**Kick-off: steering servo for 1/5-scale petrol cars**

Owners of large petrol RC cars order replacement steering servos online and fit them at home. Our web brand wants its own large-scale RC servo. It goes out in a padded mailer, and most returns in this class are for stripped gears, water inside or a sloppy arm.

**Performance**
- 30 kg cm (2.94 N m) at 6 V, for 2 s at a time, on arms down to 25 mm long; 0.6 N m kept up steadily.
- 60° in 0.18 s or better, unloaded at 6 V.
- 60° each way from neutral, set by a 1 to 2 ms pulse every 20 ms.
- Free play at the arm under 1.5°.
- Being driven against its end of travel at full torque must not harm it.

**Fit**
- Tray opening 67 x 31 mm, with a 10 x 5 mm relief at one end for the lead. Four M4 screws on 75 x 17.5 mm.
- Output axis on the centre line, 18.5 mm from the middle of the pattern, toward the lead end.
- At most 50 mm below the tray's top face and 26 mm above it.
- Arms have the 18-tooth, 8 mm servo spline and an M3 screw.
- Supply 4.8 to 6 V from the receiver pack, whose harness takes 6 A. Three-pin plug at 2.54 mm pitch, 250 mm away.
- 200 g at most.

**Life**
- Mud, splashes, petrol and oil film.
- A 1 m drop in the mailer.
- Our returns bench must be able to change gears with a screwdriver, without soldering.

**Business**
- 20,000 a year. It sells at 90 dollars, so it may cost us 30 to make.
- We are a plastics moulder with a small gear shop. New moulds hold hole positions to 0.17 mm at best until they are corrected. Assembly is by hand, with bench presses.

## Design

**What the steering asks of the output**

1. **Load cases.** 2.94 N m on a 25 mm arm is a side pull of 2.94 / 0.025 = 118 N at the spline. The second case is a stall against the end of travel. The speed target is 333°/s, or 56 rpm.

2. **Motor and ratio.** A brushed 6 V motor, 24.4 mm across and 29 long, runs at 12,000 rpm. Through the lead and the bridge it stalls at 5.4 A and 24.6 mN m. A brushless motor would last longer, but its dearer drive works against the 30 dollars. With a train efficiency of 0.75, the torque needs at least 2.94 / (0.0246 x 0.75) = 159:1. Before any run-up the speed would allow 12,000 / 56 = 214:1, but the rotor takes about 0.03 s of the 0.18 to spin up. That leaves 60° in 0.15 s, or 66.7 rpm, and at most 12,000 / 66.7 = 180:1; 192:1 would take 0.19 s. I take 173:1, which gives 3.2 N m and 417°/s.

**Fitting 173:1 into a 31 mm opening**

3. **Four spur meshes.** The gear room is 26 mm wide, so no wheel can be much over 25 mm. Three meshes would need 5.6:1 each. At the last one, a 13-tooth pinion of module 0.7 would call for a 73-tooth wheel, 51 mm across. The four meshes are 12:60, 13:59, 12:36 and 13:33.

4. **Three axes in line.** The output is at x = -18.5, a centre pin at -2.4 and the motor at 12. The first and third gears share the centre pin. The second turns on a short pin above the motor, held by a hood over the motor's pinion.

5. **Motor upright at the far end.** The motor could stand under the output instead. The position sensor also has to hang there, and reaches 12.6 mm below the deck. Sensor and motor would need 41.6 mm, and the 50 mm limit leaves about 39 between deck and lid. At the far end the motor leaves that space to the sensor and the board.

**Keeping the arm from feeling sloppy**

6. **Gear seats moulded into two pieces.** The meshes have 0.06 to 0.10 mm of backlash. Seats out by 0.17 mm could close a mesh by 2 x 0.17 x tan 20° = 0.12 mm, and it would bind. More backlash would spoil the free play. So the seats are held to 0.06 mm, and the mould's pins are set after the first shots. A 3 mm peg and two close lands beside the output locate cover on case.

7. **Three-piece housing.** Gears go in from above, and motor and board from below, so a deck divides the middle case, with a cover above and a lid below. A separate deck plate would add another fit between the gear centres.

8. **Glass-filled nylon, PA6-GF30.** Milled aluminium would be stiffer. The mouldings weigh an estimated 54 g; in aluminium the same shapes would weigh 107 g and take the servo past 200 g. Milling three pieces also works against the cost aim.

**Teeth that do not strip**

9. **Hard steel where the force is.** At stall the output wheel sees 3.2 / 0.01155 = 277 N. Over 5.6 mm of width at module 0.7, with a form factor near 0.3, that is about 235 MPa at the root: too near brass's yield. The output gear, the second and third gears and the first pinion are case-hardened steel. The motor pinion and first wheel carry only 10 N and are brass.

10. **Second and third gears are metal-injection moulded.** Each has a pinion directly against a larger diameter. A hob would need a run-out gap there, and height is short.

**Holding the shaft, and stopping it**

11. **One ball bearing, one acetal bush.** The 8 x 16 x 4 bearing sits under the arm. The 118 N side pull and the tooth load at stall add up there to about 335 N, against a static rating near 570 N. The bush in the deck sees about 200 N from the same two, or 13 MPa on its 2.6 mm of full contact. A stall against the end stops pushes low on the shaft and brings it to about 377 N, or 25 MPa. The shaft turns slowly, so a second ball bearing is not worth its price.

12. **Stops at 90° each way.** A coiled pin hangs from the output wheel at 8 mm radius and meets two cradles on the deck. A stall puts 3.2 / 0.008 = 400 N on it, about 33 MPa in the nylon. The sensor turns 220°, so the stops protect it too.

**Keeping mud out and current down**

13. **Seals.** A 1 mm nitrile cord in each seam is squeezed by 28%, and a ring on the ground shaft by 14%. The seam rings pass inside the four screws, so the screws need no seals. A rubber grommet grips the lead.

14. **Board and sensor.** A 5 kΩ potentiometer springs into the output gear from below. The board lies beside the motor's lower end. It is to limit current to 5.5 A and fold back to 1.3 A after 2 s of stall; its parts and firmware aren't in the model yet.

15. **A fuse close behind the plug.** Without one, a short could set wires alight beside petrol. It must carry 5.5 A for 2 s over and over, as a blown one leaves the car without steering, yet open before the harness overheats. A 5 A mini blade fuse is made to carry 5.5 A for 100 hours, and to open within 10 min at 6.75 A and within 5 s at 10 A. At 6.75 A the harness makes (6.75 / 6)² = 1.27 times the heat it is rated for; whether it stands that for 10 min is to be asked of the buyer. The fuse sits in the red core, in two crimped sockets under a sealed sleeve.

**Making**
- Cover, case, lid: injection moulded, with half a degree of draft on the main walls.
- Output gear: turned, broached, drilled, hobbed, hardened, ground.
- First pinion, first wheel, motor pinion: turned blanks, hobbed; the first wheel's toothed hole is broached, and the first pinion is then hardened.
- Second and third gears: metal-injection moulded, hardened, bores finished.
- Three brass pin bushes and the acetal bush: turned.
- Grommet: moulded rubber. Foam pad and label: die cut.
- Control board: FR4, etched, then parts placed and soldered.
- Bought: motor, potentiometer, bearing, two 3 mm dowels, coiled pin, seals, screws, lead, plug, fuse, two motor plugs.

**Wires**
- The lead is a flat ribbon of three 0.33 mm² cores, 300 mm long.
- Three wires run to the sensor. Their loops let the board be soldered outside the case and lifted out again.
- Two wires run to the motor, each with a 2 mm plug, 3.2 mm thick and 18 long, in the room between board and lid. The red wire has its pin toward the motor and the black one toward the board, so they can't be crossed.

**Assembly**
1. Press the pin bush and output bush into the deck.
2. Press the pinion on the motor; fit the motor from below with two M2.5 screws.
3. Screw the wired potentiometer under the deck, at neutral.
4. Press the first pinion into its wheel and slide the pair under the hood; push in both pins.
5. Lower the second gear. Drive the stop pin into the output gear and lower that with the pin toward the lead end, then the third gear. Grease.
6. Fit bushes, shaft ring and bearing to the cover; close it on its seam ring.
7. Thread the grommet on the lead and solder lead, sensor wires and the tails of the motor plugs to the board; join the motor plugs; seat board, pad and grommet; fit the lid with its seam ring.
8. Drive four 2.5 x 45 screws from below, through lid and case into the cover. Stick on the label.

**Service:** with those four screws out, the cover lifts, and the pins and all gears but the motor's pinion come out upward. The lid comes off too. The board then lifts out, the motor plugs pull apart, and two screws let the motor out with its pinion. Nothing is unsoldered.

**Check**

- 30 kg cm: 3.2 N m worked out, or about 3.1 with some 0.03 Ω in the fuse and the motor plugs; the efficiency is to be tested.
- 0.6 N m steady: 1.3 A gives about 4.56 x 1.3 x 173 x 0.75 = 770 mN m; heating to be tested.
- 60° in 0.18 s: 0.14 s from the motor's free speed, plus about 0.03 s to spin up its rotor (0.5 x 0.018 x 0.008² x 1,257 / 0.0246), makes 0.17 s, and about 0.21 s at 4.8 V. Neither speed nor torque is shown yet: this sum leaves out gear drag, and the torque's small margin rests on an assumed efficiency. Gear drag, speed and torque are to be tested with the fuse and motor plugs in circuit; if one falls short, the ratio or the motor must change.
- Pulse control over 60° each way: the stops leave 30° spare; control to be tested once the firmware is written.
- Free play: the tooth backlash gives 0.54° at the arm. With pin play I estimate just under 1°; to be tested.
- End of travel: 33 MPa in the cradles and 25 MPa in the output bush at a stall. A hit at full speed adds the rotor's 0.25 x 0.018 x 0.008² x 1,257² = 0.46 J; its force on cradles and teeth is to be worked out before release, and repeated hits tested.
- Tray, spline and screw: met. The body is 66 x 30 mm in the 67 x 31 opening, with 44 mm below the tray face (limit 50) and 23 above (limit 26). The holes are on 75 x 17.5 mm, the axis 18.5 mm off centre. The spline has 18 teeth, 7.9 mm across for 8 mm arms, and an M3 thread. The grommet, 9.2 mm wide, stands out 3.7 mm and passes the 10 x 5 relief.
- 4.8 to 6 V supply, 6 A harness: limit to be set at 5.5 A, with a 5 A fuse ahead of it; to be tested with stalls over and over, and with a short.
- Lead: met, 300 mm with under 20 of it inside, for a plug 250 mm away.
- 200 g: about 185 g estimated for the pieces, and some 7 g more for lead, wires, board parts and grease; to be weighed.
- Splashes and petrol: to be tested. The lid may bow by an estimated 0.1 mm, which leaves 18% squeeze at mid-side.
- Mailer drop: to be tested. The ears are 3.5 mm thick, with a rib each.
- Gear change: met, with spares that are already pressed together. The motor's pinion is pressed on and would need a puller, so its spare comes on a motor with wires and plugs fitted, which goes in by screwdriver.
- 30 dollars at 20,000 a year: not costed; part prices and assembly times are needed before release. The moulded housing, brushed motor and single ball bearing serve it.
- Trade-offs: the full torque is for seconds only. There is no slip clutch, so the car's servo saver must take shocks; the buyer has yet to say whether every car has one. A blown fuse leaves the car without steering; whether the driver can then still brake is open too. A worn motor pinion costs a whole motor. The moulds need correcting before the gears run freely.

design.py (build123d, millimetres) builds the pieces and their assembly, and ends with product, the parts list, where each made piece names the folder of its shop programs. Its other words: bodies: what moves as one, the first standing still; joins: how the copies of a body hold; joints: a tree, each at 0 in the pose drawn; stops: copies that meet at the end of a range; couples: gears, screws, belts and cables; cables: drawn only; order: each copy with the way it comes from, and how far; show: about six seconds of the product at work; part_of: the larger machine; yearly: how many are made in a year; spec: the ratings, loads, sizes and flows of such a product; drives: what moves each axis; tolerances: datums, sizes and fits that matter, by piece. Part 1 of 2:

FILE: design.py
"""Large-scale RC steering servo: 30 kg cm at 6 V, plastic case, metal gears, one ball bearing."""

from math import acos, cos, pi, radians, sin, sqrt, tan

from build123d import *


# Outside of the case. Heights are taken from the floor; the lead leaves toward -x.
CASE_L, CASE_W, CORNER_R, DRAFT = 66, 30, 2, 0.5
LID_Z, SEAM_Z, SEAM_BREAK = 3, 38.5, 0.15
COVER_L, COVER_W, TOP_Z, EDGE_R, BLEND_R = 65.4, 29.4, 56.6, 0.4, 0.2
STEP_X, STEP_Z = 26.3, 51.1
PLATEAU_H, PLATEAU_L, PLATEAU_W, PLATEAU_R = 0.4, 63.4, 26.8, 1
PAD_X, PAD_RAMP_X, PAD_END_X, PAD_Y, PAD_H, PAD_GAP, PAD_R = -4.3, 20, 25.5, 5.9, 1.2, 0.9, 1.6
LABEL_L, LABEL_W, LABEL_T, LABEL_R, LABEL_AT = 14, 15, 0.2, 0.5, (8.7, -3.8)
BOSS_D, BOSS_Z, DISC_D, DISC_H = 17.5, 60.3, 13.4, 0.2
EAR_SPAN, EAR_Z, EAR_T = 83, 44, 3.5
MOUNT_D, MOUNT_PITCH, MOUNT_SLOT = 5.8, (75, 17.5), 3.4  # large-scale servo tray, M4 screws
RIB_W, RIB_H, RIB_DRAFT, RAMP_CROWN = 3.5, 2, 5, 0.15
LID_BEVEL = 1.9

# The room inside; its cut corners keep the screws outside the seam rings
ROOM_L, ROOM_W, ROOM_CUT, ROOM_R, INSIDE_R = 62, 26, 7.7, 2, 0.6
DECK_Z, DECK_T, CEILING_Z, STEP_WALL = 36.8, 2, 55, 1.8
TONGUE_W, SEAM_PLAY, LAND_L, REGISTER_PLAY = 0.8, 0.1, 8, 0.02  # the tongue fits closely only at two lands beside the output
PEG_X, PEG_D, PEG_H, POST_D = 28, 3, 3, 6  # a peg on the deck and its post in the cover
SPIGOT_W, SPIGOT_PLAY, SPIGOT_Z, LID_FLOOR = 1.4, 0.15, 8.2, 1.6
SADDLE_L, SADDLE_Y, SADDLE_GAP, LID_RIB_Y = 11, 10.4, 0.4, 5  # where the lid passes under the motor
CORD, GROOVE_W, GROOVE_H = 1, 1.3, 0.72  # seam rings, squeezed by 28%
SCREW_PITCH, SCREW_D, SCREW_L, SCREW_HEAD_D, SCREW_HEAD_H = (59.2, 23.2), 2.5, 45, 4.4, 1.1
SCREW_SEAT_Z, SCREW_HOLE, SCREW_PILOT, SCREW_WAIST_Z = 1.2, 2.8, 2.1, 21

# Gear train, 173:1. Each mesh: module, pinion's teeth, wheel's teeth, backlash
MESH_1, MESH_2, MESH_3, MESH_4 = (0.4, 12, 60, 0.1), (0.4, 13, 59, 0.1), (0.6, 12, 36, 0.08), (0.7, 13, 33, 0.06)
SHIFT, PINION_BACKLASH, PRESSURE_ANGLE = 0.4, 0.02, 20  # pinions are shifted out, wheels in; the wheels take the rest of the backlash
OUTPUT_X = -18.5
CENTRE_X = OUTPUT_X + MESH_4[0] * (MESH_4[1] + MESH_4[2]) / 2
MOTOR_X = CENTRE_X + MESH_1[0] * (MESH_1[1] + MESH_1[2]) / 2
# From and to, in height. The gears on each pin have 0.35 of end float, the output shaft 0.3
MOTOR_PINION_Z = (36.7, 39.6)
PINION_1_Z, WHEEL_1_Z = (37.35, 42.35), (37.4, 39)
GEAR_2_Z, WHEEL_2_Z = (43.95, 52), (39.65, 41.85)
GEAR_3_Z, WHEEL_3_Z = (42.4, 52.05), (48.55, 51.55)
OUTPUT_Z, WHEEL_4_Z = (33.6, 67), (42.5, 48.1)
SPIGOT_1, THRUST_D, THRUST_DRAFT = 5.5, 6, 10  # the first pinion's teeth, turned down to key into its wheel; thrust bosses
PRESS, WHEEL_PRESS, PLASTIC_PRESS = 0.04, 0.03, 0.06  # interference on the motor's knurl, in the first wheel, and in a moulded pocket
CUP_D, CUP_BORE, CUP_CEILING_Z, CUP_TOP_Z = 14.4, 11, 44.4, 46.6  # second gear's raised hub
PIN_D, CENTRE_PIN_L, SHORT_PIN_L = 3, 20, 14
GEAR_BORE, FIRST_BORE = 3.03, 3.05  # pressing the first wheel on closes its pinion's bore by 0.013
PIN_BUSH_D, PIN_BUSH_BORE, PIN_BUSH_L, PIN_BOSS_D = 5, 3.03, 3, 8.4
DECK_BUSH_Z, COVER_BUSH_Z, BUSH_PROUD, LEAD_IN = 34.3, 52.3, 0.2, 0.3
HOOD_D, HOOD_NOSE_D, HOOD_DRAFT, HOOD_CEILING_Z, HOOD_Z, HOOD_SOCKET = 10, 6, 3, 40, 43.9, 3
TIP_ROOM, FIRST_GEAR_SLIDE = 0.5, 1.3  # the first gear slides in under the hood's nose
TRAVEL, STOP_R, STOP_HOLE, STOP_PIN_D, STOP_PIN_L, STOP_PIN_Z = 90, 8, 3, 3.15, 10, 37.6  # a coiled pin springs into a drilled hole, and hangs from the output wheel
STOP_TRACK, STOP_WALL, STOP_TOP_Z, STOP_Y, STOP_REACH = 0.4, 1.8, 41.7, (5.2, 12.2), 8  # wall and shoulders on the deck, from the output axis

# Output shaft
SPLINE_MODULE, SPLINE_TEETH, SPLINE_ANGLE, SPLINE_SHIFT, SPLINE_D = 0.4, 18, 25, 0.2, 7.9  # 18-tooth servo spline, 8 mm
SPLINE_Z, SEAL_LAND_Z, NECK_D, SHAFT_R, JOURNAL_L = 60.45, 58.4, 6.2, 0.8, 3.6  # the neck under the spline takes the hob's run-out
ARM_SCREW_D, ARM_SCREW_PITCH, ARM_THREAD_L, ARM_DRILL_L = 3, 0.5, 7, 9.5  # M3 arm screw
BEARING_BORE, BEARING_D, BEARING_W, BEARING_Z, SHOULDER_D = 8, 16, 4, 52.2, 9  # 618/8
BEARING_SEAT, BEARING_POCKET, BEARING_BOSS_D, BEARING_RELIEF_D = 7.99, 15.94, 19.6, 14  # the bearing is pressed into the cover, and the shaft, g6, slides into it
RELIEF_D, RELIEF_W, RING_RELIEF = 7.6, 0.7, 0.2
SHAFT_CORD, SHAFT_RING_SEAT, LIP_Z, LIP_HOLE = 1.2, 10.05, 57.8, 8.2  # the shaft ring runs on the ground seat, squeezed by 14%
JOURNAL_D, BUSH_BORE, BUSH_D, BUSH_Z, BUSH_FLOOR, BUSH_HOLE, BUSH_BOSS_D = 5.9, 6, 9, 32.3, 1, 4, 12.6  # pressing the bush in takes up half of the play

# Motor, 6 V brushed
MOTOR_D, MOTOR_L, MOTOR_Z, MOTOR_SHAFT_D, MOTOR_BOSS_D, MOTOR_BOSS_H = 24.4, 29, 33.3, 2, 6.4, 1.5
MOTOR_SCREW_PITCH, MOTOR_SCREW_D, MOTOR_SCREW_L, MOTOR_THREAD_L, MOTOR_TAG_Y, MOTOR_TAG_H = 17, 2.5, 6, 3.5, 8.5, 2.1
POCKET_PLAY, POCKET_WALL, POCKET_Z, POCKET_OPENING, PILOT_PLAY = 0.3, 1.6, 18, 16, 0.04

# Potentiometer, 5 kilohm
POT_D, POT_Z, POT_H, POT_PILOT_D, POT_EAR_T, POT_EAR_W, POT_SCREW_PITCH = 12.4, 25.2, 5.8, 6, 1, 4.8, 18.4
POT_SHAFT_D, POT_FLATS, POT_SHAFT_Z, POT_FLOOR_Z = 3.5, 3, 36.6, 31.2
POT_SOCKET_D, POT_SOCKET_L, CHIP_ROOM = 3.7, 3.7, 5  # the shaft floats along its flats and springs across them
POT_SLIT_W, POT_SLIT_L, POT_PLAY = 0.8, 4.4, 0.02
POT_SCREW_D, POT_SCREW_L, POT_SCREW_PILOT, POT_LUG_Y, POT_LUG_H = 2.2, 6.5, 1.8, -5, 3

# Board, pad, wires and lead
BOARD_Z, BOARD_T, BOARD_END_X, BOARD_PLAY = 9.5, 1.2, -1.5, 0.4
LEDGE_X, LEDGE_W, LEDGE_Y, KEY_Y, KEY_Z = (-21.5, -5), 1.6, 11, 11.7, 8.7
FOAM_X, FOAM_SIDE, FOAM_R, FOAM_T, FOAM_SQUEEZE, FOAM_RING_W = -15, 11, 1.5, 3, 1, 1.2
WIRE_PITCH = 2.54  # three-pin servo plug, and the holes in the board
LEAD_PADS_X, POT_PADS_Y, POT_PADS_X, MOTOR_PADS = -25, -10.8, -16.5, (-22.5, 9.2)
CORE_D, LEAD_Z, LEAD_GRIP, LEAD_WEB = 1.4, 5.1, 0.1, 0.6
NOTCH_W, NOTCH_Z, FLANGE_T, FLANGE_LAP, NOSE_L, GROMMET_SQUEEZE = 7, 7.2, 1.2, 1.1, 2.5, 0.5
PLUG_L, PLUG_W, PLUG_T, PLUG_AT = 14, 7.9, 2.7, (-122, -11)
FUSE_W, FUSE_L, FUSE_T, FUSE_PITCH, FUSE_AT = 13, 26, 6, 8, (-156, -26)  # a mini blade fuse in its sleeve
MOTOR_PLUG_D, MOTOR_PLUG_L, MOTOR_PLUG_AT = 3.2, 18, (-9.5, 9.2, 3.6)  # one on each side, between board and lid

CENTRED_ON_FLOOR = (Align.CENTER, Align.CENTER, Align.MIN)
UNDER_DECK_Z = DECK_Z - DECK_T
REBATE = TONGUE_W + SEAM_PLAY


def rising(z):
    """A sketch plane at height z, for what is extruded upward."""
    return Plane.XY.offset(z)


def hanging(z):
    """A sketch plane at height z, for what is extruded downward; its y runs the other way."""
    return Plane((0, 0, z), x_dir=(1, 0, 0), z_dir=(0, 0, -1))


def edges_at(part, z):
    return part.edges().filter_by(lambda e: abs(e.bounding_box().min.Z - z) < 1e-4 and abs(e.bounding_box().max.Z - z) < 1e-4)


def rims_at(part, z, d):
    return edges_at(part, z).filter_by(GeomType.CIRCLE).filter_by(lambda e: abs(2 * e.radius - d) < 0.02)


def span(heights):
    return heights[1] - heights[0]


def room(grown=0.0):
    """The outline of the room inside the case, grown all round."""
    x, y, cut = ROOM_L / 2 + grown, ROOM_W / 2 + grown, ROOM_CUT + grown * (2 - sqrt(2))
    with BuildSketch(mode=Mode.PRIVATE) as outline:
        Rectangle(2 * x, 2 * y)
        chamfer(outline.vertices(), cut)
        fillet(outline.vertices(), ROOM_R + grown)
    return outline.sketch


def pinion(mesh):
    return dict(module=mesh[0], count=mesh[1], shift=SHIFT, angle=PRESSURE_ANGLE, backlash=PINION_BACKLASH, root=0.3)


def wheel(mesh):
    return dict(module=mesh[0], count=mesh[2], shift=-SHIFT, angle=PRESSURE_ANGLE, backlash=mesh[3] - PINION_BACKLASH, root=0.3)


SPLINE = dict(module=SPLINE_MODULE, count=SPLINE_TEETH, shift=SPLINE_SHIFT, angle=SPLINE_ANGLE, backlash=0, root=0.1)


def tip_d(gear):
    return gear["module"] * (gear["count"] + 2 + 2 * gear["shift"])


def root_d(gear):
    return gear["module"] * (gear["count"] - 2.5 + 2 * gear["shift"])


def teeth(gear, outside=None, thinned=0.0):
    """Involute teeth with round roots, the first on +x."""
    module, count, angle = gear["module"], gear["count"], radians(gear["angle"])
    base, root, tip = module * count / 2 * cos(angle), root_d(gear) / 2, (outside or tip_d(gear)) / 2
    foot = max(base, root + gear["root"] * module)
    thickness = module * (pi / 2 + 2 * gear["shift"] * tan(angle)) - gear["backlash"] - thinned
    involute = lambda a: tan(a) - a
    half = lambda r: thickness / (module * count) + involute(angle) - involute(acos(min(base / r, 1)))
    at = lambda r, a: (r * cos(a), r * sin(a))
    radii, pitch = [foot + (tip - foot) * (k / 4) ** 1.5 for k in range(5)], 2 * pi / count
    with BuildSketch(mode=Mode.PRIVATE) as outline:
        with BuildLine():
            for middle in (k * pitch for k in range(count)):
                Spline([at(r, middle - half(r)) for r in radii])
                ThreePointArc(at(tip, middle - half(tip)), at(tip, middle), at(tip, middle + half(tip)))
                Spline([at(r, middle + half(r)) for r in reversed(radii)])
                ThreePointArc(at(foot, middle + half(foot)), at(root, middle + pitch / 2), at(foot, middle + pitch - half(foot)))
        make_face()
    return outline.sketch


def socket(gear, spigot):
    """The toothed hole of a wheel, tight on its pinion's spigot."""
    return teeth(gear, spigot - WHEEL_PRESS, WHEEL_PRESS)


def flatted(d, across):
    """The section of the potentiometer's shaft and of its socket: a round with two flats."""
    with BuildSketch(mode=Mode.PRIVATE) as section:
        Circle(d / 2)
        Rectangle(across, 2 * d, mode=Mode.INTERSECT)
    return section.sketch


def make_gear_cover():
    ear_top, seat_top = EAR_Z + EAR_T, BEARING_Z + BEARING_W
    step_ceiling, post_foot = STEP_Z - TOP_Z + CEILING_Z, DECK_Z + LEAD_IN
    with BuildPart() as cover:
        # Body, stepped at the far end; it is widest under the ears, where the mould parts
        for end, top in ((COVER_L / 2, STEP_Z), (STEP_X + 0.1, TOP_Z)):
            with BuildPart() as tier:
                with BuildSketch(rising(EAR_Z)):
                    with Locations((-COVER_L / 2, 0)):
                        RectangleRounded(COVER_L / 2 + end, COVER_W, CORNER_R, align=(Align.MIN, Align.CENTER))
                extrude(amount=top - EAR_Z, taper=DRAFT)
                fillet(edges_at(tier, top), EDGE_R)
        with BuildSketch(hanging(EAR_Z)):
            RectangleRounded(COVER_L, COVER_W, CORNER_R)
        extrude(amount=EAR_Z - SEAM_Z, taper=DRAFT)
        chamfer(edges_at(cover, SEAM_Z), SEAM_BREAK)
        # Ears with open mounting holes and a rib on each
        with BuildPart():
            with BuildSketch(rising(EAR_Z)):
                RectangleRounded(EAR_SPAN, COVER_W, CORNER_R)
            extrude(amount=EAR_T, taper=DRAFT)
            with BuildSketch(hanging(ear_top)):
                with GridLocations(*MOUNT_PITCH, 2, 2):
                    Circle(MOUNT_D / 2)
            extrude(amount=EAR_T, taper=DRAFT, mode=Mode.SUBTRACT)
            with BuildSketch(hanging(ear_top)):
                with GridLocations(EAR_SPAN, MOUNT_PITCH[1], 2, 2):
                    Rectangle(EAR_SPAN - MOUNT_PITCH[0], MOUNT_SLOT)
            extrude(amount=EAR_T, taper=DRAFT, mode=Mode.SUBTRACT)
        with BuildPart() as ribs:
            with BuildSketch(rising(ear_top)):
                Rectangle(EAR_SPAN, RIB_W)
            extrude(amount=RIB_H, taper=RIB_DRAFT)
            with BuildSketch(Plane.XZ):
                with Locations((0, ear_top)):
                    Trapezoid(EAR_SPAN - 0.2, RIB_H, 45, align=(Align.CENTER, Align.MIN))
            extrude(amount=RIB_W, both=True, mode=Mode.INTERSECT)
            fillet(edges_at(ribs, ear_top + RIB_H), BLEND_R)
        # Low plateaus on the top and on the step, with blended edges
        with BuildPart() as plateaus:
            with BuildSketch(rising(TOP_Z)) as plateau:
                with Locations((-PLATEAU_L / 2, 0)):
                    Rectangle(PLATEAU_L / 2 + PAD_END_X, PLATEAU_W, align=(Align.MIN, Align.CENTER))
                with Locations((PAD_X - PAD_GAP, PAD_Y + PAD_GAP)):
                    RectangleRounded(CASE_L, CASE_W, PAD_R + PAD_GAP, align=(Align.MIN, Align.MAX), mode=Mode.SUBTRACT)
                fillet([v for v in plateau.vertices() if abs(v.Y) > PLATEAU_W / 2 - 0.1 or v.X > PAD_RAMP_X], PLATEAU_R)
            extrude(amount=PLATEAU_H)
            fillet(edges_at(plateaus, TOP_Z + PLATEAU_H), BLEND_R)
        with BuildPart() as step_plateau:
            with BuildSketch(rising(STEP_Z)):
                with Locations((PLATEAU_L / 2, 0)):
                    RectangleRounded(2 * (PLATEAU_L / 2 - STEP_X), PLATEAU_W, PLATEAU_R, align=(Align.MAX, Align.CENTER))
            extrude(amount=PLATEAU_H)
            fillet(edges_at(step_plateau, STEP_Z + PLATEAU_H), BLEND_R)
        # Label pad, which runs out in a crowned ramp
        with BuildPart() as label_pad:
            with BuildSketch(rising(TOP_Z)) as pad:
                with Locations((PAD_X, PAD_Y)):
                    Rectangle(PAD_END_X - PAD_X, PAD_Y + PLATEAU_W / 2, align=(Align.MIN, Align.MAX))
                fillet(pad.vertices().group_by(Axis.Y)[-1].sort_by(Axis.X)[0], PAD_R)
                fillet(pad.vertices().group_by(Axis.Y)[0].sort_by(Axis.X)[0], PLATEAU_R)
            extrude(amount=PAD_H)
            fillet(edges_at(label_pad, TOP_Z + PAD_H), BLEND_R)
            with BuildSketch(Plane.XZ):
                with BuildLine():
                    crease, foot = (PAD_RAMP_X, TOP_Z + PAD_H), (PAD_END_X, TOP_Z)
                    SagittaArc(crease, foot, RAMP_CROWN)
                    Polyline(foot, (PAD_END_X, TOP_Z + PAD_H), crease)
                make_face()
            extrude(amount=CASE_W, both=True, mode=Mode.SUBTRACT)
        # Shaft boss, blended into the plateau
        with BuildSketch(rising(TOP_Z)):
            with Locations((OUTPUT_X, 0)):
                Circle(BOSS_D / 2)
        extrude(amount=BOSS_Z - TOP_Z, taper=1)
        fillet(edges_at(cover, BOSS_Z) + rims_at(cover, TOP_Z + PLATEAU_H, BOSS_D), BLEND_R)
        with Locations((OUTPUT_X, 0, BOSS_Z)):
            Cylinder(DISC_D / 2, DISC_H, align=CENTRED_ON_FLOOR)
        # Tongue that presses the seam ring, with its two locating lands, and the gear room
        with BuildSketch(hanging(SEAM_Z)):
            add(room(TONGUE_W))
            with Locations((OUTPUT_X, 0)):
                RectangleRounded(LAND_L, ROOM_W + 2 * REBATE - REGISTER_PLAY, TONGUE_W)
        extrude(amount=SEAM_Z - DECK_Z)
        chamfer(edges_at(cover, DECK_Z), SEAM_BREAK)
        with BuildPart(mode=Mode.SUBTRACT) as gear_room:
            extrude(rising(DECK_Z) * room(), CEILING_Z - DECK_Z, taper=DRAFT)
            fillet(edges_at(gear_room, CEILING_Z), INSIDE_R)
            with BuildSketch(hanging(CEILING_Z)):
                with Locations((STEP_X - STEP_WALL, 0)):
                    Rectangle(CASE_W, 2 * CASE_W, align=(Align.MIN, Align.CENTER))
            extrude(amount=TOP_Z - STEP_Z, taper=DRAFT, mode=Mode.SUBTRACT)
        # Seats of the bearing and the shaft ring
        with BuildSketch(hanging(CEILING_Z)):
            with Locations((OUTPUT_X, 0)):
                Circle(BEARING_BOSS_D / 2)
        extrude(amount=CEILING_Z - BEARING_Z, taper=2)
        for d, top in ((BEARING_POCKET, seat_top), (BEARING_RELIEF_D, seat_top + RING_RELIEF), (SHAFT_RING_SEAT, LIP_Z), (LIP_HOLE, BOSS_Z + DISC_H)):
            with Locations((OUTPUT_X, 0, BEARING_Z)):
                Cylinder(d / 2, top - BEARING_Z, align=CENTRED_ON_FLOOR, mode=Mode.SUBTRACT)
        chamfer(rims_at(cover, BEARING_Z, BEARING_POCKET), LEAD_IN)
        chamfer(rims_at(cover, seat_top + RING_RELIEF, SHAFT_RING_SEAT), SEAM_BREAK)
        # Bosses for the pin bushes
        with BuildSketch(hanging(CEILING_Z)):
            with Locations((CENTRE_X, 0), (MOTOR_X, 0)):
                Circle(PIN_BOSS_D / 2)
        extrude(amount=CEILING_Z - COVER_BUSH_Z - BUSH_PROUD, taper=2)
        with Locations((CENTRE_X, 0, COVER_BUSH_Z), (MOTOR_X, 0, COVER_BUSH_Z)):
            Cylinder(PIN_BUSH_D / 2, PIN_BUSH_L, align=CENTRED_ON_FLOOR, mode=Mode.SUBTRACT)
        chamfer(rims_at(cover, COVER_BUSH_Z + BUSH_PROUD, PIN_BUSH_D), LEAD_IN)
        # Post on the end wall that takes the deck's peg
        with BuildSketch(hanging(step_ceiling)):
            with Locations((PEG_X, 0)):
                Circle(POST_D / 2)
                Rectangle(ROOM_L / 2 + TONGUE_W / 2 - PEG_X, POST_D, align=(Align.MIN, Align.CENTER))
        extrude(amount=step_ceiling - post_foot, taper=DRAFT)
        with Locations((PEG_X, 0, post_foot)):
            Cylinder((PEG_D + REGISTER_PLAY) / 2, PEG_H, align=CENTRED_ON_FLOOR, mode=Mode.SUBTRACT)
        with BuildSketch(rising(post_foot + PEG_H)):
            with Locations((PEG_X, 0)):
                Circle((PEG_D + REGISTER_PLAY) / 2)
        extrude(amount=step_ceiling - post_foot - PEG_H, taper=DRAFT, mode=Mode.SUBTRACT)
        chamfer(rims_at(cover, post_foot, PEG_D + REGISTER_PLAY), LEAD_IN)
        # Pilot holes of the case screws, cored up to the roof
        for x, top in ((-SCREW_PITCH[0] / 2, CEILING_Z), (SCREW_PITCH[0] / 2, step_ceiling)):
            with BuildSketch(rising(SEAM_Z)):
                with Locations((x, SCREW_PITCH[1] / 2), (x, -SCREW_PITCH[1] / 2)):
                    Circle(SCREW_PILOT / 2)
            extrude(amount=top - SEAM_Z, taper=DRAFT, mode=Mode.SUBTRACT)
        with Locations(rising(SEAM_Z)), GridLocations(*SCREW_PITCH, 2, 2):
            Cone(SCREW_PILOT / 2 + LEAD_IN, SCREW_PILOT / 2 - LEAD_IN, 2 * LEAD_IN, align=CENTRED_ON_FLOOR, mode=Mode.SUBTRACT)
    return cover.part


def first_wheel_room(slid=0.0):
    """The round that the first wheel keeps clear above the deck, or that it needs before it is slid home."""
    with BuildPart(mode=Mode.PRIVATE) as clear:
        with BuildSketch(rising(DECK_Z)):
            with Locations((CENTRE_X - slid, 0)):
                Circle(tip_d(wheel(MESH_1)) / 2 + TIP_ROOM)
        extrude(amount=HOOD_Z - DECK_Z, taper=-DRAFT)
    return clear.part


def hood():
    """Half a cone behind the motor's pinion. Its nose overhangs no further than the motor's pilot, through which the core forms it."""
    with BuildPart(mode=Mode.PRIVATE) as cone:
        with BuildSketch(rising(DECK_Z)):
            with Locations((MOTOR_X, 0)):
                Circle(HOOD_D / 2)
        extrude(amount=HOOD_Z - DECK_Z, taper=HOOD_DRAFT)
        add(first_wheel_room(), mode=Mode.SUBTRACT)
        with BuildSketch(rising(HOOD_CEILING_Z)):
            with Locations((MOTOR_X, 0)):
                Circle(HOOD_NOSE_D / 2)
        extrude(amount=HOOD_Z - HOOD_CEILING_Z, taper=DRAFT)
    return cone.part


def motor_pilot():
    """The closed bore that centres the motor's boss, and the pinion's room above it."""
    with BuildPart(mode=Mode.PRIVATE) as bore:
        with Locations((MOTOR_X, 0, MOTOR_Z)):
            Cylinder((MOTOR_BOSS_D + PILOT_PLAY) / 2, DECK_Z - MOTOR_Z, align=CENTRED_ON_FLOOR)
        extrude(bore.faces().sort_by(Axis.Z)[-1], HOOD_CEILING_Z - DECK_Z, taper=DRAFT)
    return bore.part


def stop_wall():
    """A wall round the stop pin's track, which ends in two shoulders with a cradle each."""
    track = STOP_R + STOP_PIN_D / 2 + STOP_TRACK
    with BuildPart(mode=Mode.PRIVATE) as wall:
        with BuildSketch(rising(DECK_Z)):
            with Locations((OUTPUT_X, 0)):
                Circle(track + STOP_WALL)
                Circle(track, mode=Mode.SUBTRACT)
                Rectangle(CASE_W, CASE_W, align=(Align.MIN, Align.CENTER), mode=Mode.SUBTRACT)
            with Locations(*[(OUTPUT_X, side * sum(STOP_Y) / 2) for side in (1, -1)]):
                Rectangle(STOP_REACH, span(STOP_Y), align=(Align.MIN, Align.CENTER))
        extrude(amount=STOP_TOP_Z - DECK_Z, taper=DRAFT)
        add(first_wheel_room(FIRST_GEAR_SLIDE), mode=Mode.SUBTRACT)
        with Locations(*[(OUTPUT_X, side * STOP_R, DECK_Z) for side in (1, -1)]):
            Cylinder(STOP_PIN_D / 2, STOP_TOP_Z - DECK_Z, align=CENTRED_ON_FLOOR, mode=Mode.SUBTRACT)
    return wall.part


def make_middle_case():
    board_top, ear_seat = BOARD_Z + BOARD_T, POT_Z + POT_EAR_T
    pot_screws = [(OUTPUT_X + side * POT_SCREW_PITCH / 2, 0) for side in (-1, 1)]
    with BuildPart() as case:
        with BuildSketch(rising(LID_Z)):
            RectangleRounded(CASE_L, CASE_W, CORNER_R)
        extrude(amount=SEAM_Z - LID_Z, taper=DRAFT)
        chamfer(edges_at(case, SEAM_Z) + edges_at(case, LID_Z), SEAM_BREAK)
        # Room below the deck, and the seats of both seam rings
        with BuildPart(mode=Mode.SUBTRACT) as motor_room:
            extrude(rising(LID_Z) * room(), UNDER_DECK_Z - LID_Z, taper=DRAFT)
            fillet(edges_at(motor_room, UNDER_DECK_Z), INSIDE_R)
        extrude(rising(LID_Z) * room(GROOVE_W - SPIGOT_PLAY), GROOVE_H, mode=Mode.SUBTRACT)
        extrude(hanging(SEAM_Z) * room(REBATE), SEAM_Z - DECK_Z + GROOVE_H, mode=Mode.SUBTRACT)
        extrude(hanging(DECK_Z) * room(REBATE - GROOVE_W), GROOVE_H)
        # Peg that locates the cover, and the end stops
        with Locations((PEG_X, 0, DECK_Z)):
            Cylinder(PEG_D / 2, PEG_H, align=CENTRED_ON_FLOOR)
        chamfer(edges_at(case, DECK_Z + PEG_H), LEAD_IN)
        add(stop_wall())
        # Round pocket of the motor: two arcs, tied to the side walls
        with BuildPart():
            with BuildSketch(hanging(UNDER_DECK_Z)):
                with Locations((MOTOR_X, 0)):
                    Circle(MOTOR_D / 2 + POCKET_PLAY + POCKET_WALL)
            extrude(amount=UNDER_DECK_Z - POCKET_Z, taper=DRAFT)
            with BuildSketch(hanging(UNDER_DECK_Z)):
                with Locations((MOTOR_X, 0)):
                    Rectangle(POCKET_OPENING + 2 * POCKET_WALL, ROOM_W + 1)
            extrude(amount=UNDER_DECK_Z - POCKET_Z, taper=DRAFT)
            with BuildSketch(rising(POCKET_Z)):
                with Locations((MOTOR_X, 0)):
                    Circle(MOTOR_D / 2 + POCKET_PLAY)
            extrude(amount=UNDER_DECK_Z - POCKET_Z, taper=DRAFT, mode=Mode.SUBTRACT)
            with BuildSketch(rising(POCKET_Z)):
                with Locations((MOTOR_X, 0)):
                    Rectangle(POCKET_OPENING, CASE_L)
            extrude(amount=UNDER_DECK_Z - POCKET_Z, taper=DRAFT, mode=Mode.SUBTRACT)
        # Seat of the motor, and the hood that carries the short pin above its pinion
        with BuildSketch(hanging(UNDER_DECK_Z)):
            with Locations((MOTOR_X, 0)):
                SlotCenterToCenter(MOTOR_SCREW_PITCH, 2 * MOTOR_SCREW_D, rotation=90)
                Circle(HOOD_D / 2)
        extrude(amount=UNDER_DECK_Z - MOTOR_Z)
        add(hood())
        add(motor_pilot(), mode=Mode.SUBTRACT)
        chamfer(rims_at(case, MOTOR_Z, MOTOR_BOSS_D + PILOT_PLAY), LEAD_IN)
        with Locations((MOTOR_X, 0, HOOD_Z)):
            Hole(PIN_D / 2, HOOD_SOCKET)
        chamfer(rims_at(case, HOOD_Z, PIN_D), LEAD_IN)
        with Locations((MOTOR_X, MOTOR_SCREW_PITCH / 2, MOTOR_Z), (MOTOR_X, -MOTOR_SCREW_PITCH / 2, MOTOR_Z)):
            Cylinder(SCREW_HOLE / 2, DECK_Z - MOTOR_Z, align=CENTRED_ON_FLOOR, mode=Mode.SUBTRACT)
        # Boss of the centre pin's bush, tied to the nearer screw boss
        with BuildSketch(hanging(UNDER_DECK_Z)):
            with Locations((CENTRE_X, 0)):
                Circle(PIN_BOSS_D / 2)
                Rectangle(CENTRE_X - pot_screws[1][0], 2 * LEDGE_W, align=(Align.MAX, Align.CENTER))
        extrude(amount=UNDER_DECK_Z - MOTOR_Z - 0.2)
        with Locations((CENTRE_X, 0, DECK_BUSH_Z)):
            Cylinder(PIN_BUSH_D / 2, PIN_BUSH_L, align=CENTRED_ON_FLOOR, mode=Mode.SUBTRACT)
        # Boss of the output bush, and the potentiometer's two screw bosses
        with BuildSketch(hanging(UNDER_DECK_Z)):
            with Locations((OUTPUT_X, 0)):
                Circle(BUSH_BOSS_D / 2)
        extrude(amount=UNDER_DECK_Z - POT_FLOOR_Z, taper=DRAFT)
        with BuildSketch(hanging(UNDER_DECK_Z)):
            with Locations((OUTPUT_X, 0)):
                Rectangle(POT_SCREW_PITCH, LEDGE_W)
        extrude(amount=UNDER_DECK_Z - POT_FLOOR_Z, taper=DRAFT)
        with BuildSketch(hanging(UNDER_DECK_Z)):
            with Locations(*pot_screws):
                Circle(POT_EAR_W / 2)
        extrude(amount=UNDER_DECK_Z - ear_seat, taper=DRAFT)
        with BuildSketch(hanging(UNDER_DECK_Z)):
            with Locations(pot_screws[0]):
                Rectangle(pot_screws[0][0] + ROOM_L / 2, LEDGE_W, align=(Align.MAX, Align.CENTER))
        extrude(amount=UNDER_DECK_Z - ear_seat, taper=DRAFT)
        with BuildSketch(rising(ear_seat)):
            with Locations(*pot_screws):
                Circle(POT_SCREW_PILOT / 2)
        extrude(amount=UNDER_DECK_Z - ear_seat, taper=DRAFT, mode=Mode.SUBTRACT)
        # One stepped bore centres both the bush and the potentiometer's pilot
        for d, bottom in ((BUSH_D, BUSH_Z), (POT_PILOT_D + PILOT_PLAY, POT_FLOOR_Z)):
            with Locations((OUTPUT_X, 0, bottom)):
                Cylinder(d / 2, DECK_Z - bottom, align=CENTRED_ON_FLOOR, mode=Mode.SUBTRACT)
        chamfer(rims_at(case, DECK_Z, BUSH_D) + rims_at(case, DECK_Z, PIN_BUSH_D) + rims_at(case, POT_FLOOR_Z, POT_PILOT_D + PILOT_PLAY), LEAD_IN)
        # Ledges of the board; one runs on as a key into the board's notch
        with BuildSketch(hanging(UNDER_DECK_Z)):
            with Locations(*[(x, side * (LEDGE_Y + ROOM_W / 2) / 2) for x in LEDGE_X for side in (1, -1)]):
                Rectangle(LEDGE_W, ROOM_W / 2 - LEDGE_Y + 0.6)
        extrude(amount=UNDER_DECK_Z - board_top, taper=DRAFT)
        with BuildSketch(hanging(board_top)):
            with Locations((LEDGE_X[0], -KEY_Y)):
                Rectangle(LEDGE_W - 0.5, ROOM_W / 2 - KEY_Y + 0.3, align=(Align.CENTER, Align.MAX))
        extrude(amount=board_top - KEY_Z, taper=DRAFT)
        # Holes of the case screws, cored from both ends
        with BuildSketch(rising(LID_Z)):
            with GridLocations(*SCREW_PITCH, 2, 2):
                Circle(SCREW_HOLE / 2 + (SCREW_WAIST_Z - LID_Z) * tan(radians(DRAFT)))
        extrude(amount=SCREW_WAIST_Z - LID_Z, taper=DRAFT, mode=Mode.SUBTRACT)
        with BuildSketch(hanging(SEAM_Z)):
            with GridLocations(*SCREW_PITCH, 2, 2):
                Circle(SCREW_HOLE / 2 + (SEAM_Z - SCREW_WAIST_Z) * tan(radians(DRAFT)))
        extrude(amount=SEAM_Z - SCREW_WAIST_Z, taper=DRAFT, mode=Mode.SUBTRACT)
        # Notch for the grommet
        with BuildSketch(rising(LID_Z)):
            with Locations((-(CASE_L + ROOM_L) / 4, 0)):
                Rectangle(CASE_L - ROOM_L, NOTCH_W)
        extrude(amount=NOTCH_Z - LID_Z, taper=DRAFT, mode=Mode.SUBTRACT)
    return case.part


def make_bottom_lid():
    with BuildPart() as lid:
        with BuildSketch(hanging(LID_Z)):
            RectangleRounded(CASE_L, CASE_W, CORNER_R)
        extrude(amount=LID_Z, taper=DRAFT)
        chamfer(edges_at(lid, 0), LID_BEVEL)
        # A tall spigot carries the seam ring and keeps the lid straight against it; it is open at the grommet
        extrude(rising(LID_Z) * room(-SPIGOT_PLAY), SPIGOT_Z - LID_Z, taper=1)
        extrude(hanging(SPIGOT_Z) * room(-SPIGOT_W), SPIGOT_Z - LID_FLOOR, taper=1, mode=Mode.SUBTRACT)
        fillet(edges_at(lid, LID_FLOOR), EDGE_R)
        with BuildSketch(hanging(SPIGOT_Z)):
            with Locations((-ROOM_L / 2, 0)):
                Rectangle(4 * SPIGOT_W, NOTCH_W + 2 * FLANGE_LAP + 0.6)
        extrude(amount=SPIGOT_Z - LID_Z, taper=1, mode=Mode.SUBTRACT)
        # Under the motor the spigot is low, so it is widened there, and two ribs help it
        saddle_z = MOTOR_Z - MOTOR_L - SADDLE_GAP
        with BuildSketch(hanging(SPIGOT_Z)):
            with Locations((MOTOR_X, 0)):
                Rectangle(SADDLE_L, CASE_L)
        extrude(amount=SPIGOT_Z - saddle_z, taper=3, mode=Mode.SUBTRACT)
        with BuildSketch(rising(LID_FLOOR)):
            with Locations((MOTOR_X, 0)):
                with GridLocations(0, 2 * SADDLE_Y + SPIGOT_W, 1, 2):
                    Rectangle(2 * SADDLE_L, SPIGOT_W)
                with GridLocations(0, 2 * LID_RIB_Y, 1, 2):
                    Rectangle(ROOM_L - 2 * MOTOR_X - SPIGOT_W, SPIGOT_W)
        extrude(amount=saddle_z - LID_FLOOR, taper=1)
        # Ring that presses the foam pad against the board
        with BuildSketch(rising(LID_FLOOR)):
            with Locations((FOAM_X, 0)):
                Circle(FOAM_SIDE / 2 - 0.5)
        extrude(amount=BOARD_Z - FOAM_T + FOAM_SQUEEZE - LID_FLOOR, taper=1)
        with BuildSketch(hanging(BOARD_Z)):
            with Locations((FOAM_X, 0)):
                Circle(FOAM_SIDE / 2 - 0.5 - FOAM_RING_W)
        extrude(amount=BOARD_Z - LID_FLOOR, taper=1, mode=Mode.SUBTRACT)
        # Open corner pockets for the screw heads
        with BuildSketch():
            with GridLocations(SCREW_PITCH[0] + SCREW_HEAD_D, SCREW_PITCH[1] + SCREW_HEAD_D, 2, 2):
                RectangleRounded(2 * SCREW_HEAD_D + 0.6, 2 * SCREW_HEAD_D + 0.6, SCREW_HEAD_D / 2 + 0.3)
        extrude(amount=SCREW_SEAT_Z, mode=Mode.SUBTRACT)
        with GridLocations(*SCREW_PITCH, 2, 2):
            Cylinder(SCREW_HOLE / 2, LID_Z, align=CENTRED_ON_FLOOR, mode=Mode.SUBTRACT)
    return lid.part


def make_output_gear():
    """Stands on the end of its lower journal below the spline."""
    wheel_low, wheel_top, shoulder, land_top, spline_low, top = (z - OUTPUT_Z[0] for z in (*WHEEL_4_Z, BEARING_Z, SEAL_LAND_Z, SPLINE_Z, OUTPUT_Z[1]))
    # From below: journal, stem, shoulder, relief for the grinding wheel, seat of bearing and shaft ring, neck
    steps = ((JOURNAL_D, JOURNAL_L), (NECK_D, wheel_low), (root_d(wheel(MESH_4)) - 1, wheel_top), (SHOULDER_D, shoulder),
             (RELIEF_D, shoulder + RELIEF_W), (BEARING_SEAT, land_top), (NECK_D, spline_low))
    with BuildPart() as gear:
        for (d, end), (_, start) in zip(steps, ((0, 0), *steps)):
            with Locations((0, 0, start)):
                Cylinder(d / 2, end - start, align=CENTRED_ON_FLOOR)
        fillet(rims_at(gear, wheel_low, NECK_D) + rims_at(gear, wheel_top, SHOULDER_D), SHAFT_R)
        chamfer(edges_at(gear, 0) + rims_at(gear, land_top, BEARING_SEAT), LEAD_IN)
        extrude(rising(wheel_low) * teeth(wheel(MESH_4)), wheel_top - wheel_low)
        with BuildPart():
            extrude(rising(spline_low) * Rot(0, 0, 180 / SPLINE_TEETH) * teeth(SPLINE, SPLINE_D), top - spline_low)
            with Locations((0, 0, top)):
                Cone(SPLINE_D / 2 - LEAD_IN + top, SPLINE_D / 2 - LEAD_IN, top, align=(Align.CENTER, Align.CENTER, Align.MAX), mode=Mode.INTERSECT)
        with Locations((0, 0, top)):
            CounterSinkHole(ARM_SCREW_D / 2, ARM_SCREW_D / 2 + LEAD_IN, ARM_THREAD_L, 90)
            Hole((ARM_SCREW_D - ARM_SCREW_PITCH) / 2, ARM_DRILL_L)
        # Socket for the potentiometer's shaft, with its lead-in and the chip room beyond it, and the stop pin's hole
        extrude(flatted(POT_SOCKET_D, POT_FLATS), POT_SOCKET_L, mode=Mode.SUBTRACT)
        with Locations(hanging(0)):
            CounterSinkHole(POT_FLATS / 2, BUSH_HOLE / 2, POT_SOCKET_L + CHIP_ROOM, 90)
        with Locations((-STOP_R, 0, wheel_top)):
            Hole(STOP_HOLE / 2, wheel_top - wheel_low)
    return gear.part


def make_motor_pinion():
    with BuildPart() as gear:
        # Turned by half a pitch, so that a gap faces the first wheel's tooth
        extrude(Rot(0, 0, 180 / MESH_1[1]) * teeth(pinion(MESH_1)), span(MOTOR_PINION_Z))
        Hole(MOTOR_SHAFT_D / 2)
    return gear.part


def make_first_pinion():
    """Its teeth are turned down over the length that its wheel is pressed on, with a lead-in."""
    spigot_l = WHEEL_1_Z[1] - PINION_1_Z[0]
    with BuildPart() as gear:
        extrude(teeth(pinion(MESH_2)), span(PINION_1_Z))
        with BuildSketch(Plane.XZ):
            Polygon((SPIGOT_1 / 2 - LEAD_IN, 0), (SPIGOT_1, 0), (SPIGOT_1, spigot_l), (SPIGOT_1 / 2, spigot_l), (SPIGOT_1 / 2, LEAD_IN), align=None)
        revolve(axis=Axis.Z, mode=Mode.SUBTRACT)
        Hole(FIRST_BORE / 2)
    return gear.part


def make_first_wheel():
    with BuildPart() as gear:
        extrude(teeth(wheel(MESH_1)), span(WHEEL_1_Z))
        extrude(socket(pinion(MESH_2), SPIGOT_1), span(WHEEL_1_Z), mode=Mode.SUBTRACT)
    return gear.part


def bevelled_pinion(mesh, start, end):
    """Teeth between two heights, with a lead-in at the end that slides into mesh."""
    tip, way = tip_d(pinion(mesh)) / 2, 1 if end > start else -1
    with BuildPart(mode=Mode.PRIVATE) as gear:
        extrude(rising(min(start, end)) * teeth(pinion(mesh)), abs(end - start))
        with BuildSketch(Plane.XZ):
            Polygon((tip - LEAD_IN, end), (tip + LEAD_IN, end - 2 * way * LEAD_IN), (tip + LEAD_IN, end), align=None)
        revolve(axis=Axis.Z, mode=Mode.SUBTRACT)
    return gear.part


def make_second_gear(stock=0.0):
    """Wheel, pinion and the cup that covers the hood, metal-injection moulded as one; stock is left in the bore and on the top for grinding."""
    foot, ceiling, cup_top, top = (z - WHEEL_2_Z[0] for z in (GEAR_2_Z[0], CUP_CEILING_Z, CUP_TOP_Z, GEAR_2_Z[1]))
    with BuildPart() as gear:
        with BuildSketch():
            Circle(CUP_D / 2)
        extrude(amount=cup_top, taper=1)
        fillet(edges_at(gear, cup_top), SHAFT_R)
        extrude(teeth(wheel(MESH_2)), span(WHEEL_2_Z))
        with BuildSketch():
            Circle(CUP_BORE / 2)
        extrude(amount=ceiling, taper=1, mode=Mode.SUBTRACT)
        fillet(edges_at(gear, ceiling) + edges_at(gear, span(WHEEL_2_Z)).filter_by(GeomType.CIRCLE).sort_by(SortBy.LENGTH)[-1:], EDGE_R)
        with BuildSketch(hanging(ceiling)):
            Circle(THRUST_D / 2)
        extrude(amount=ceiling - foot, taper=THRUST_DRAFT)
        add(bevelled_pinion(MESH_3, cup_top, top + stock))
        with Locations(hanging(foot)):
            CounterSinkHole(GEAR_BORE / 2 - stock, GEAR_BORE / 2 + LEAD_IN, top, 90)
    return gear.part


def make_third_gear(stock=0.0):
    """Pinion, wheel and thrust boss, metal-injection moulded as one; stock is left in the bore and on the boss for grinding."""
    wheel_low, wheel_top = (z - GEAR_3_Z[0] for z in WHEEL_3_Z)
    with BuildPart() as gear:
        add(bevelled_pinion(MESH_4, wheel_low, 0))
        # The wheel is turned by half a pitch, so that a gap faces the second pinion's tooth
        extrude(rising(wheel_low) * Rot(0, 0, 180 / MESH_3[2]) * teeth(wheel(MESH_3)), span(WHEEL_3_Z))
        with BuildSketch(rising(wheel_top)):
            Circle(THRUST_D / 2)
        extrude(amount=span(GEAR_3_Z) + stock - wheel_top, taper=THRUST_DRAFT)
        with Locations(hanging(0)):
            CounterSinkHole(GEAR_BORE / 2 - stock, GEAR_BORE / 2 + LEAD_IN, span(GEAR_3_Z) + stock, 90)
    return gear.part


def make_pin_bush():
    """Knurled outside, and drawn plain over the knurl."""
    with BuildPart() as bush:
        Cylinder((PIN_BUSH_D + PLASTIC_PRESS) / 2, PIN_BUSH_L, align=CENTRED_ON_FLOOR)
        Hole(PIN_BUSH_BORE / 2)
        chamfer(bush.edges().filter_by(GeomType.CIRCLE), 0.2)
    return bush.part


def make_output_bush():
    """A cup: its floor takes the push on the output shaft."""
    with BuildPart() as bush:
        Cylinder((BUSH_D + PLASTIC_PRESS) / 2, DECK_Z - BUSH_Z, align=CENTRED_ON_FLOOR)
        chamfer(edges_at(bush, 0), LEAD_IN)
        Hole(BUSH_HOLE / 2)
        with Locations((0, 0, DECK_Z - BUSH_Z)):
            CounterSinkHole(BUSH_BORE / 2, BUSH_BORE / 2 + LEAD_IN, DECK_Z - BUSH_Z - BUSH_FLOOR, 90)
    return bush.part


# Where the wires are soldered into the board: signal, plus, ground; 3.3 V, wiper, ground; the motor's two poles
LEAD_PADS = [(LEAD_PADS_X, k * WIRE_PITCH) for k in (-1, 0, 1)]
POT_PADS = [(POT_PADS_X + k * WIRE_PITCH, POT_PADS_Y) for k in (-1, 0, 1)]
MOTOR_WIRE_PADS = [(MOTOR_PADS[0], side * MOTOR_PADS[1]) for side in (1, -1)]
WIRE_HOLE, POT_WIRE_HOLE = 1, 0.7


def board_outline():
    with BuildSketch(mode=Mode.PRIVATE) as outline:
        add(room(-BOARD_PLAY))
        with Locations((BOARD_END_X, 0)):
            Rectangle(CASE_L, CASE_W, align=(Align.MIN, Align.CENTER), mode=Mode.SUBTRACT)
        fillet(outline.vertices().group_by(Axis.X)[-1], 1)
        with Locations((LEDGE_X[0], KEY_Y - 0.2)):
            RectangleRounded(LEDGE_W, CASE_W, 0.5, align=(Align.CENTER, Align.MIN), mode=Mode.SUBTRACT)
    return outline.sketch


def make_control_board():
    with BuildPart() as board:
        extrude(board_outline(), BOARD_T)
        with Locations(*LEAD_PADS, *MOTOR_WIRE_PADS):
            Hole(WIRE_HOLE / 2)
        with Locations(*POT_PADS):
            Hole(POT_WIRE_HOLE / 2)
    return board.part


def make_foam_pad():
    with BuildPart() as pad:
        with BuildSketch():
            RectangleRounded(FOAM_SIDE, FOAM_SIDE, FOAM_R)
        extrude(amount=FOAM_T)
    return pad.part


def make_label():
    with BuildPart() as label:
        with BuildSketch():
            RectangleRounded(LABEL_L, LABEL_W, LABEL_R)
        extrude(amount=LABEL_T)
    return label.part


def lead_channel():
    """Follows the three cores and the webs between them, and grips them."""
    with BuildSketch(mode=Mode.PRIVATE) as section:
        with GridLocations(CORE_D, 0, 3, 1):
            Circle((CORE_D - LEAD_GRIP) / 2)
        Rectangle(2 * CORE_D, LEAD_WEB)
    return section.sketch


def make_grommet():
    """Its origin lies on the lead's axis, in the outer face of the end wall."""
    wall, below = (CASE_L - ROOM_L) / 2 + 0.1, LEAD_Z - LID_Z
    with BuildPart() as grommet:
        with BuildSketch(Plane.YZ):
            with Locations((0, -below)):
                Rectangle(NOTCH_W + GROMMET_SQUEEZE, NOTCH_Z - LID_Z + GROMMET_SQUEEZE, align=(Align.CENTER, Align.MIN))
        extrude(amount=wall)
        with BuildSketch(Plane.YZ.offset(-FLANGE_T), Plane.YZ.offset(wall)):
            with Locations((0, -below)):
                RectangleRounded(NOTCH_W + 2 * FLANGE_LAP, NOTCH_Z - LID_Z + FLANGE_LAP, 0.6, align=(Align.CENTER, Align.MIN))
        extrude(amount=FLANGE_T)
        with BuildSketch(Plane.YZ.offset(-FLANGE_T)):
            RectangleRounded(NOTCH_W, 2 * below - 0.2, 1.2)
        extrude(amount=-NOSE_L, taper=6)
        extrude(Plane.YZ * lead_channel(), NOTCH_W, both=True, mode=Mode.SUBTRACT)
        # The lower seam ring passes under the neck
        with Locations((wall + 0.05 - GROOVE_W / 2, 0, -below)):
            Box(GROOVE_W, CASE_W, GROOVE_H, align=CENTRED_ON_FLOOR, mode=Mode.SUBTRACT)
    return grommet.part


# Bought parts


def make_motor():
    """The can, with its face at z = 0."""
    with BuildPart() as can:
        Cylinder(MOTOR_D / 2, MOTOR_L, align=(Align.CENTER, Align.CENTER, Align.MAX))
        fillet(can.edges().filter_by(GeomType.CIRCLE), 0.8)
        Cylinder(MOTOR_BOSS_D / 2, MOTOR_BOSS_H, align=CENTRED_ON_FLOOR)
        with Locations((0, 0, -MOTOR_L)):
            Cylinder(MOTOR_BOSS_D / 2, MOTOR_BOSS_H, align=(Align.CENTER, Align.CENTER, Align.MAX))
            with Locations((0, MOTOR_TAG_Y), (0, -MOTOR_TAG_Y)):
                Box(0.4, 2, MOTOR_TAG_H, align=(Align.CENTER, Align.CENTER, Align.MAX))
        with Locations((0, MOTOR_SCREW_PITCH / 2), (0, -MOTOR_SCREW_PITCH / 2)):
            Hole(MOTOR_SCREW_D / 2, MOTOR_THREAD_L)
        Hole(MOTOR_SHAFT_D / 2 + 0.02, MOTOR_L + 0.6)
        with Locations((0, 0, -MOTOR_L / 2)):
            Cylinder(8.3, 17, mode=Mode.SUBTRACT)
    return can.part


def make_motor_rotor():
    with BuildPart() as rotor:
        with Locations((0, 0, -MOTOR_L)):
            Cylinder(MOTOR_SHAFT_D / 2, MOTOR_L + MOTOR_PINION_Z[1] - MOTOR_Z, align=CENTRED_ON_FLOOR)
        # The knurl that holds the pinion, drawn plain
        with Locations((0, 0, MOTOR_PINION_Z[0] - MOTOR_Z)):
            Cylinder((MOTOR_SHAFT_D + PRESS) / 2, span(MOTOR_PINION_Z), align=CENTRED_ON_FLOOR)
        chamfer(edges_at(rotor, MOTOR_PINION_Z[1] - MOTOR_Z), 0.2)
        with Locations((0, 0, -MOTOR_L / 2)):
            Cylinder(8, 16.6)
    return rotor.part


def make_potentiometer():
    """Its back at z = 0, with two ears and three lugs."""
    with BuildPart() as pot:
        Cylinder(POT_D / 2, POT_H, align=CENTRED_ON_FLOOR)
        Cylinder(POT_PILOT_D / 2, BUSH_Z - POT_Z - 0.2, align=CENTRED_ON_FLOOR)
        with BuildSketch():
            SlotCenterToCenter(POT_SCREW_PITCH, POT_EAR_W)
            with GridLocations(POT_SCREW_PITCH, 0, 2, 1):
                Circle(POT_SCREW_D / 2 + 0.2, mode=Mode.SUBTRACT)
        extrude(amount=POT_EAR_T)
        with Locations(*[(k * WIRE_PITCH, POT_LUG_Y) for k in (-1, 0, 1)]):
            Box(1.2, 0.4, POT_LUG_H, align=(Align.CENTER, Align.CENTER, Align.MAX))
        with Locations((0, 0, POT_EAR_T)):
            Cylinder(POT_SHAFT_D / 2 + 0.02, BUSH_Z, align=CENTRED_ON_FLOOR, mode=Mode.SUBTRACT)
    return pot.part

def make_potentiometer_shaft():
    """Its split end springs 0.05 wider than the socket's flats and takes out the lost motion; drawn closed."""
    with BuildPart() as shaft:
        with Locations((0, 0, POT_EAR_T + 0.1)):
            Cylinder((POT_SHAFT_D - POT_PLAY) / 2, POT_SHAFT_Z - POT_Z - POT_EAR_T - 0.1, align=CENTRED_ON_FLOOR)
        chamfer(edges_at(shaft, POT_SHAFT_Z - POT_Z), LEAD_IN)
        with Locations((0, 0, BUSH_Z - POT_Z)), GridLocations(POT_FLATS - POT_PLAY + POT_SHAFT_D, 0, 2, 1):
            Box(POT_SHAFT_D, POT_SHAFT_D, POT_SHAFT_Z - BUSH_Z, align=CENTRED_ON_FLOOR, mode=Mode.SUBTRACT)
        with Locations((0, 0, POT_SHAFT_Z - POT_Z)):
            Box(POT_SLIT_W, POT_SHAFT_D, 2 * POT_SLIT_L, mode=Mode.SUBTRACT)
    return shaft.part


def bearing_ring(bore, outside):
    with BuildPart() as ring:
        Cylinder(outside / 2, BEARING_W, align=CENTRED_ON_FLOOR)
        Hole(bore / 2)
        chamfer(ring.edges().filter_by(GeomType.CIRCLE), 0.1)
    return ring.part


def make_bearing_inner_ring():
    return bearing_ring(BEARING_BORE, BEARING_BORE + 2.6)


def make_bearing_outer_ring():
    return bearing_ring(BEARING_BORE + 2.7, BEARING_D)


def dowel(length):
    with BuildPart() as pin:
        Cylinder(PIN_D / 2, length, align=CENTRED_ON_FLOOR)
        chamfer(pin.edges().filter_by(GeomType.CIRCLE), LEAD_IN)
    return pin.part


def make_centre_pin():
    return dowel(CENTRE_PIN_L)


def make_short_pin():
    return dowel(SHORT_PIN_L)


def make_stop_pin():
    """A coiled pin at its free size, drawn as a plain tube."""
    with BuildPart() as pin:
        Cylinder(STOP_PIN_D / 2, STOP_PIN_L, align=CENTRED_ON_FLOOR)
        chamfer(pin.edges().filter_by(GeomType.CIRCLE), LEAD_IN)
        Hole(STOP_PIN_D / 4)
    return pin.part


def pan_screw(d, length, head_d, head_h, point):
    with BuildPart() as screw:
        Cylinder(head_d / 2, head_h, align=CENTRED_ON_FLOOR)
        fillet(edges_at(screw, head_h), head_h / 2)
        Cylinder(d / 2, length, align=(Align.CENTER, Align.CENTER, Align.MAX))
        chamfer(edges_at(screw, -length), point)
        for turn in (0, 90):
            with BuildSketch(hanging(head_h)):
                Rectangle(d, d / 4, rotation=turn)
            extrude(amount=0.7 * head_h, taper=8, mode=Mode.SUBTRACT)
    return screw.part


def make_case_screw():
    return pan_screw(SCREW_D, SCREW_L, SCREW_HEAD_D, SCREW_HEAD_H, 0.4)


def make_motor_screw():
    return pan_screw(MOTOR_SCREW_D, MOTOR_SCREW_L, 5, 2.1, 0.3)


def make_potentiometer_screw():
    return pan_screw(POT_SCREW_D, POT_SCREW_L, 4.2, 1.8, 0.8)


def make_seam_ring():
    """An O-ring as it lies in its groove."""
    path = room(CORD / 2 - SPIGOT_PLAY).wire()
    with BuildPart() as ring:
        with BuildSketch(Plane(path @ 0, z_dir=path % 0)):
            Circle(CORD / 2)
        sweep(path=path)
    return ring.part


def make_shaft_ring():
    with BuildPart() as ring:
        Torus((BEARING_BORE + SHAFT_CORD) / 2, SHAFT_CORD / 2)
    return ring.part


def make_plug():
    """Universal servo plug: three sockets at 2.54 pitch; the lead enters at x = 0."""
    with BuildPart() as plug:
        Box(PLUG_L, PLUG_W, PLUG_T, align=(Align.MIN, Align.CENTER, Align.MIN))
        chamfer(plug.edges().filter_by(Axis.X).group_by(Axis.Z)[-1], 0.6)
        for k in (-1, 0, 1):
            with Locations((PLUG_L, k * WIRE_PITCH, PLUG_T / 2)):
                Box(PLUG_L / 2, 0.9, 0.9, mode=Mode.SUBTRACT)
            with Locations((0, k * WIRE_PITCH, PLUG_T / 2)):
                Box(4, 1.7, 1.7, mode=Mode.SUBTRACT)
            with Locations((0.6 * PLUG_L, k * WIRE_PITCH, PLUG_T)):
                Box(3, 1.4, 0.8, mode=Mode.SUBTRACT)
    return plug.part


def make_fuse():
    """A blade fuse in its sleeve; both ends of the red core enter at y = 0."""
    with BuildPart() as fuse:
        Box(FUSE_W, FUSE_L, FUSE_T, align=(Align.CENTER, Align.MAX, Align.MIN))
        fillet(fuse.edges().filter_by(Axis.Y), 1.5)
        for side in (-1, 1):
            with Locations((side * FUSE_PITCH / 2, 0, FUSE_T / 2)):
                Box(1.7, 4, 1.7, mode=Mode.SUBTRACT)
    return fuse.part


def make_motor_plug():
    """Pin and socket of one motor wire, joined and sleeved, along x."""
    with BuildPart() as joined:
        Cylinder(MOTOR_PLUG_D / 2, MOTOR_PLUG_L, rotation=(0, 90, 0))
        for end in (-1, 1):
            with Locations((end * MOTOR_PLUG_L / 2, 0, 0)):
                Cylinder(0.75, 4, rotation=(0, 90, 0), mode=Mode.SUBTRACT)
    return joined.part


CASE_SCREWS = [(i * SCREW_PITCH[0] / 2, j * SCREW_PITCH[1] / 2) for i in (-1, 1) for j in (-1, 1)]

if __name__ == "__main__":
    pin_bush, seam_ring, motor_plug = make_pin_bush(), make_seam_ring(), make_motor_plug()
    case_screw, motor_screw, pot_screw = make_case_screw(), make_motor_screw(), make_potentiometer_screw()
    assembly = Compound(children=[
        Location((0, 0, 0)) * make_middle_case(),  # Middle case-1
        Location((0, 0, 0)) * make_gear_cover(),  # Gear cover-1
        Location((0, 0, 0)) * make_bottom_lid(),  # Bottom lid-1
        Location((*LABEL_AT, TOP_Z + PAD_H)) * make_label(),  # Label-1
        Location((OUTPUT_X, 0, OUTPUT_Z[0])) * make_output_gear(),  # Output gear-1
        Location((OUTPUT_X - STOP_R, 0, STOP_PIN_Z)) * make_stop_pin(),  # Stop pin-1
        Location((OUTPUT_X, 0, BEARING_Z)) * make_bearing_inner_ring(),  # Bearing inner ring-1
        Location((OUTPUT_X, 0, BEARING_Z)) * make_bearing_outer_ring(),  # Bearing outer ring-1
        Location((OUTPUT_X, 0, LIP_Z - SHAFT_CORD / 2 - 0.1)) * make_shaft_ring(),  # Shaft ring-1
        Location((OUTPUT_X, 0, BUSH_Z)) * make_output_bush(),  # Output bush-1
        Location((CENTRE_X, 0, GEAR_3_Z[0])) * make_third_gear(),  # Third gear-1
        Location((MOTOR_X, 0, WHEEL_2_Z[0])) * make_second_gear(),  # Second gear-1
        Location((CENTRE_X, 0, PINION_1_Z[0])) * make_first_pinion(),  # First pinion-1
        Location((CENTRE_X, 0, WHEEL_1_Z[0])) * make_first_wheel(),  # First wheel-1
        Location((CENTRE_X, 0, DECK_BUSH_Z)) * make_centre_pin(),  # Centre pin-1
        Location((MOTOR_X, 0, HOOD_Z - HOOD_SOCKET)) * make_short_pin(),  # Short pin-1
        Location((CENTRE_X, 0, DECK_BUSH_Z)) * pin_bush,  # Pin bush-1
        Location((CENTRE_X, 0, COVER_BUSH_Z)) * pin_bush,  # Pin bush-2
        Location((MOTOR_X, 0, COVER_BUSH_Z)) * pin_bush,  # Pin bush-3
        Location((MOTOR_X, 0, MOTOR_Z)) * make_motor(),  # Motor-1
        Location((MOTOR_X, 0, MOTOR_Z)) * make_motor_rotor(),  # Motor rotor-1
        Location((MOTOR_X, 0, MOTOR_PINION_Z[0])) * make_motor_pinion(),  # Motor pinion-1
        *[Location((MOTOR_X, side * MOTOR_SCREW_PITCH / 2, DECK_Z)) * motor_screw for side in (-1, 1)],  # Motor screw, thread lock
        Location((OUTPUT_X, 0, POT_Z)) * make_potentiometer(),  # Potentiometer-1
        Location((OUTPUT_X, 0, POT_Z)) * make_potentiometer_shaft(),  # Potentiometer shaft-1
        *[Location((OUTPUT_X + side * POT_SCREW_PITCH / 2, 0, POT_Z), (180, 0, 0)) * pot_screw for side in (-1, 1)],  # Potentiometer screw
        Location((0, 0, BOARD_Z)) * make_control_board(),  # Control board-1
        Location((FOAM_X, 0, BOARD_Z - FOAM_T)) * make_foam_pad(),  # Foam pad-1
        Location((-CASE_L / 2, 0, LEAD_Z)) * make_grommet(),  # Grommet-1
        Location((0, 0, DECK_Z - GROOVE_H / 2)) * seam_ring,  # Seam ring-1
        Location((0, 0, LID_Z + GROOVE_H / 2)) * seam_ring,  # Seam ring-2
        *[Location((x, y, SCREW_SEAT_Z), (180, 0, 0)) * case_screw for x, y in CASE_SCREWS],  # Case screw
        Location((*PLUG_AT, 0)) * make_plug(),  # Plug-1
        Location((*FUSE_AT, 0)) * make_fuse(),  # Fuse-1
        *[Location((MOTOR_PLUG_AT[0], side * MOTOR_PLUG_AT[1], MOTOR_PLUG_AT[2])) * motor_plug for side in (-1, 1)],  # Motor plug
    ])

UP, DOWN = [0, 0, 1], [0, 0, -1]
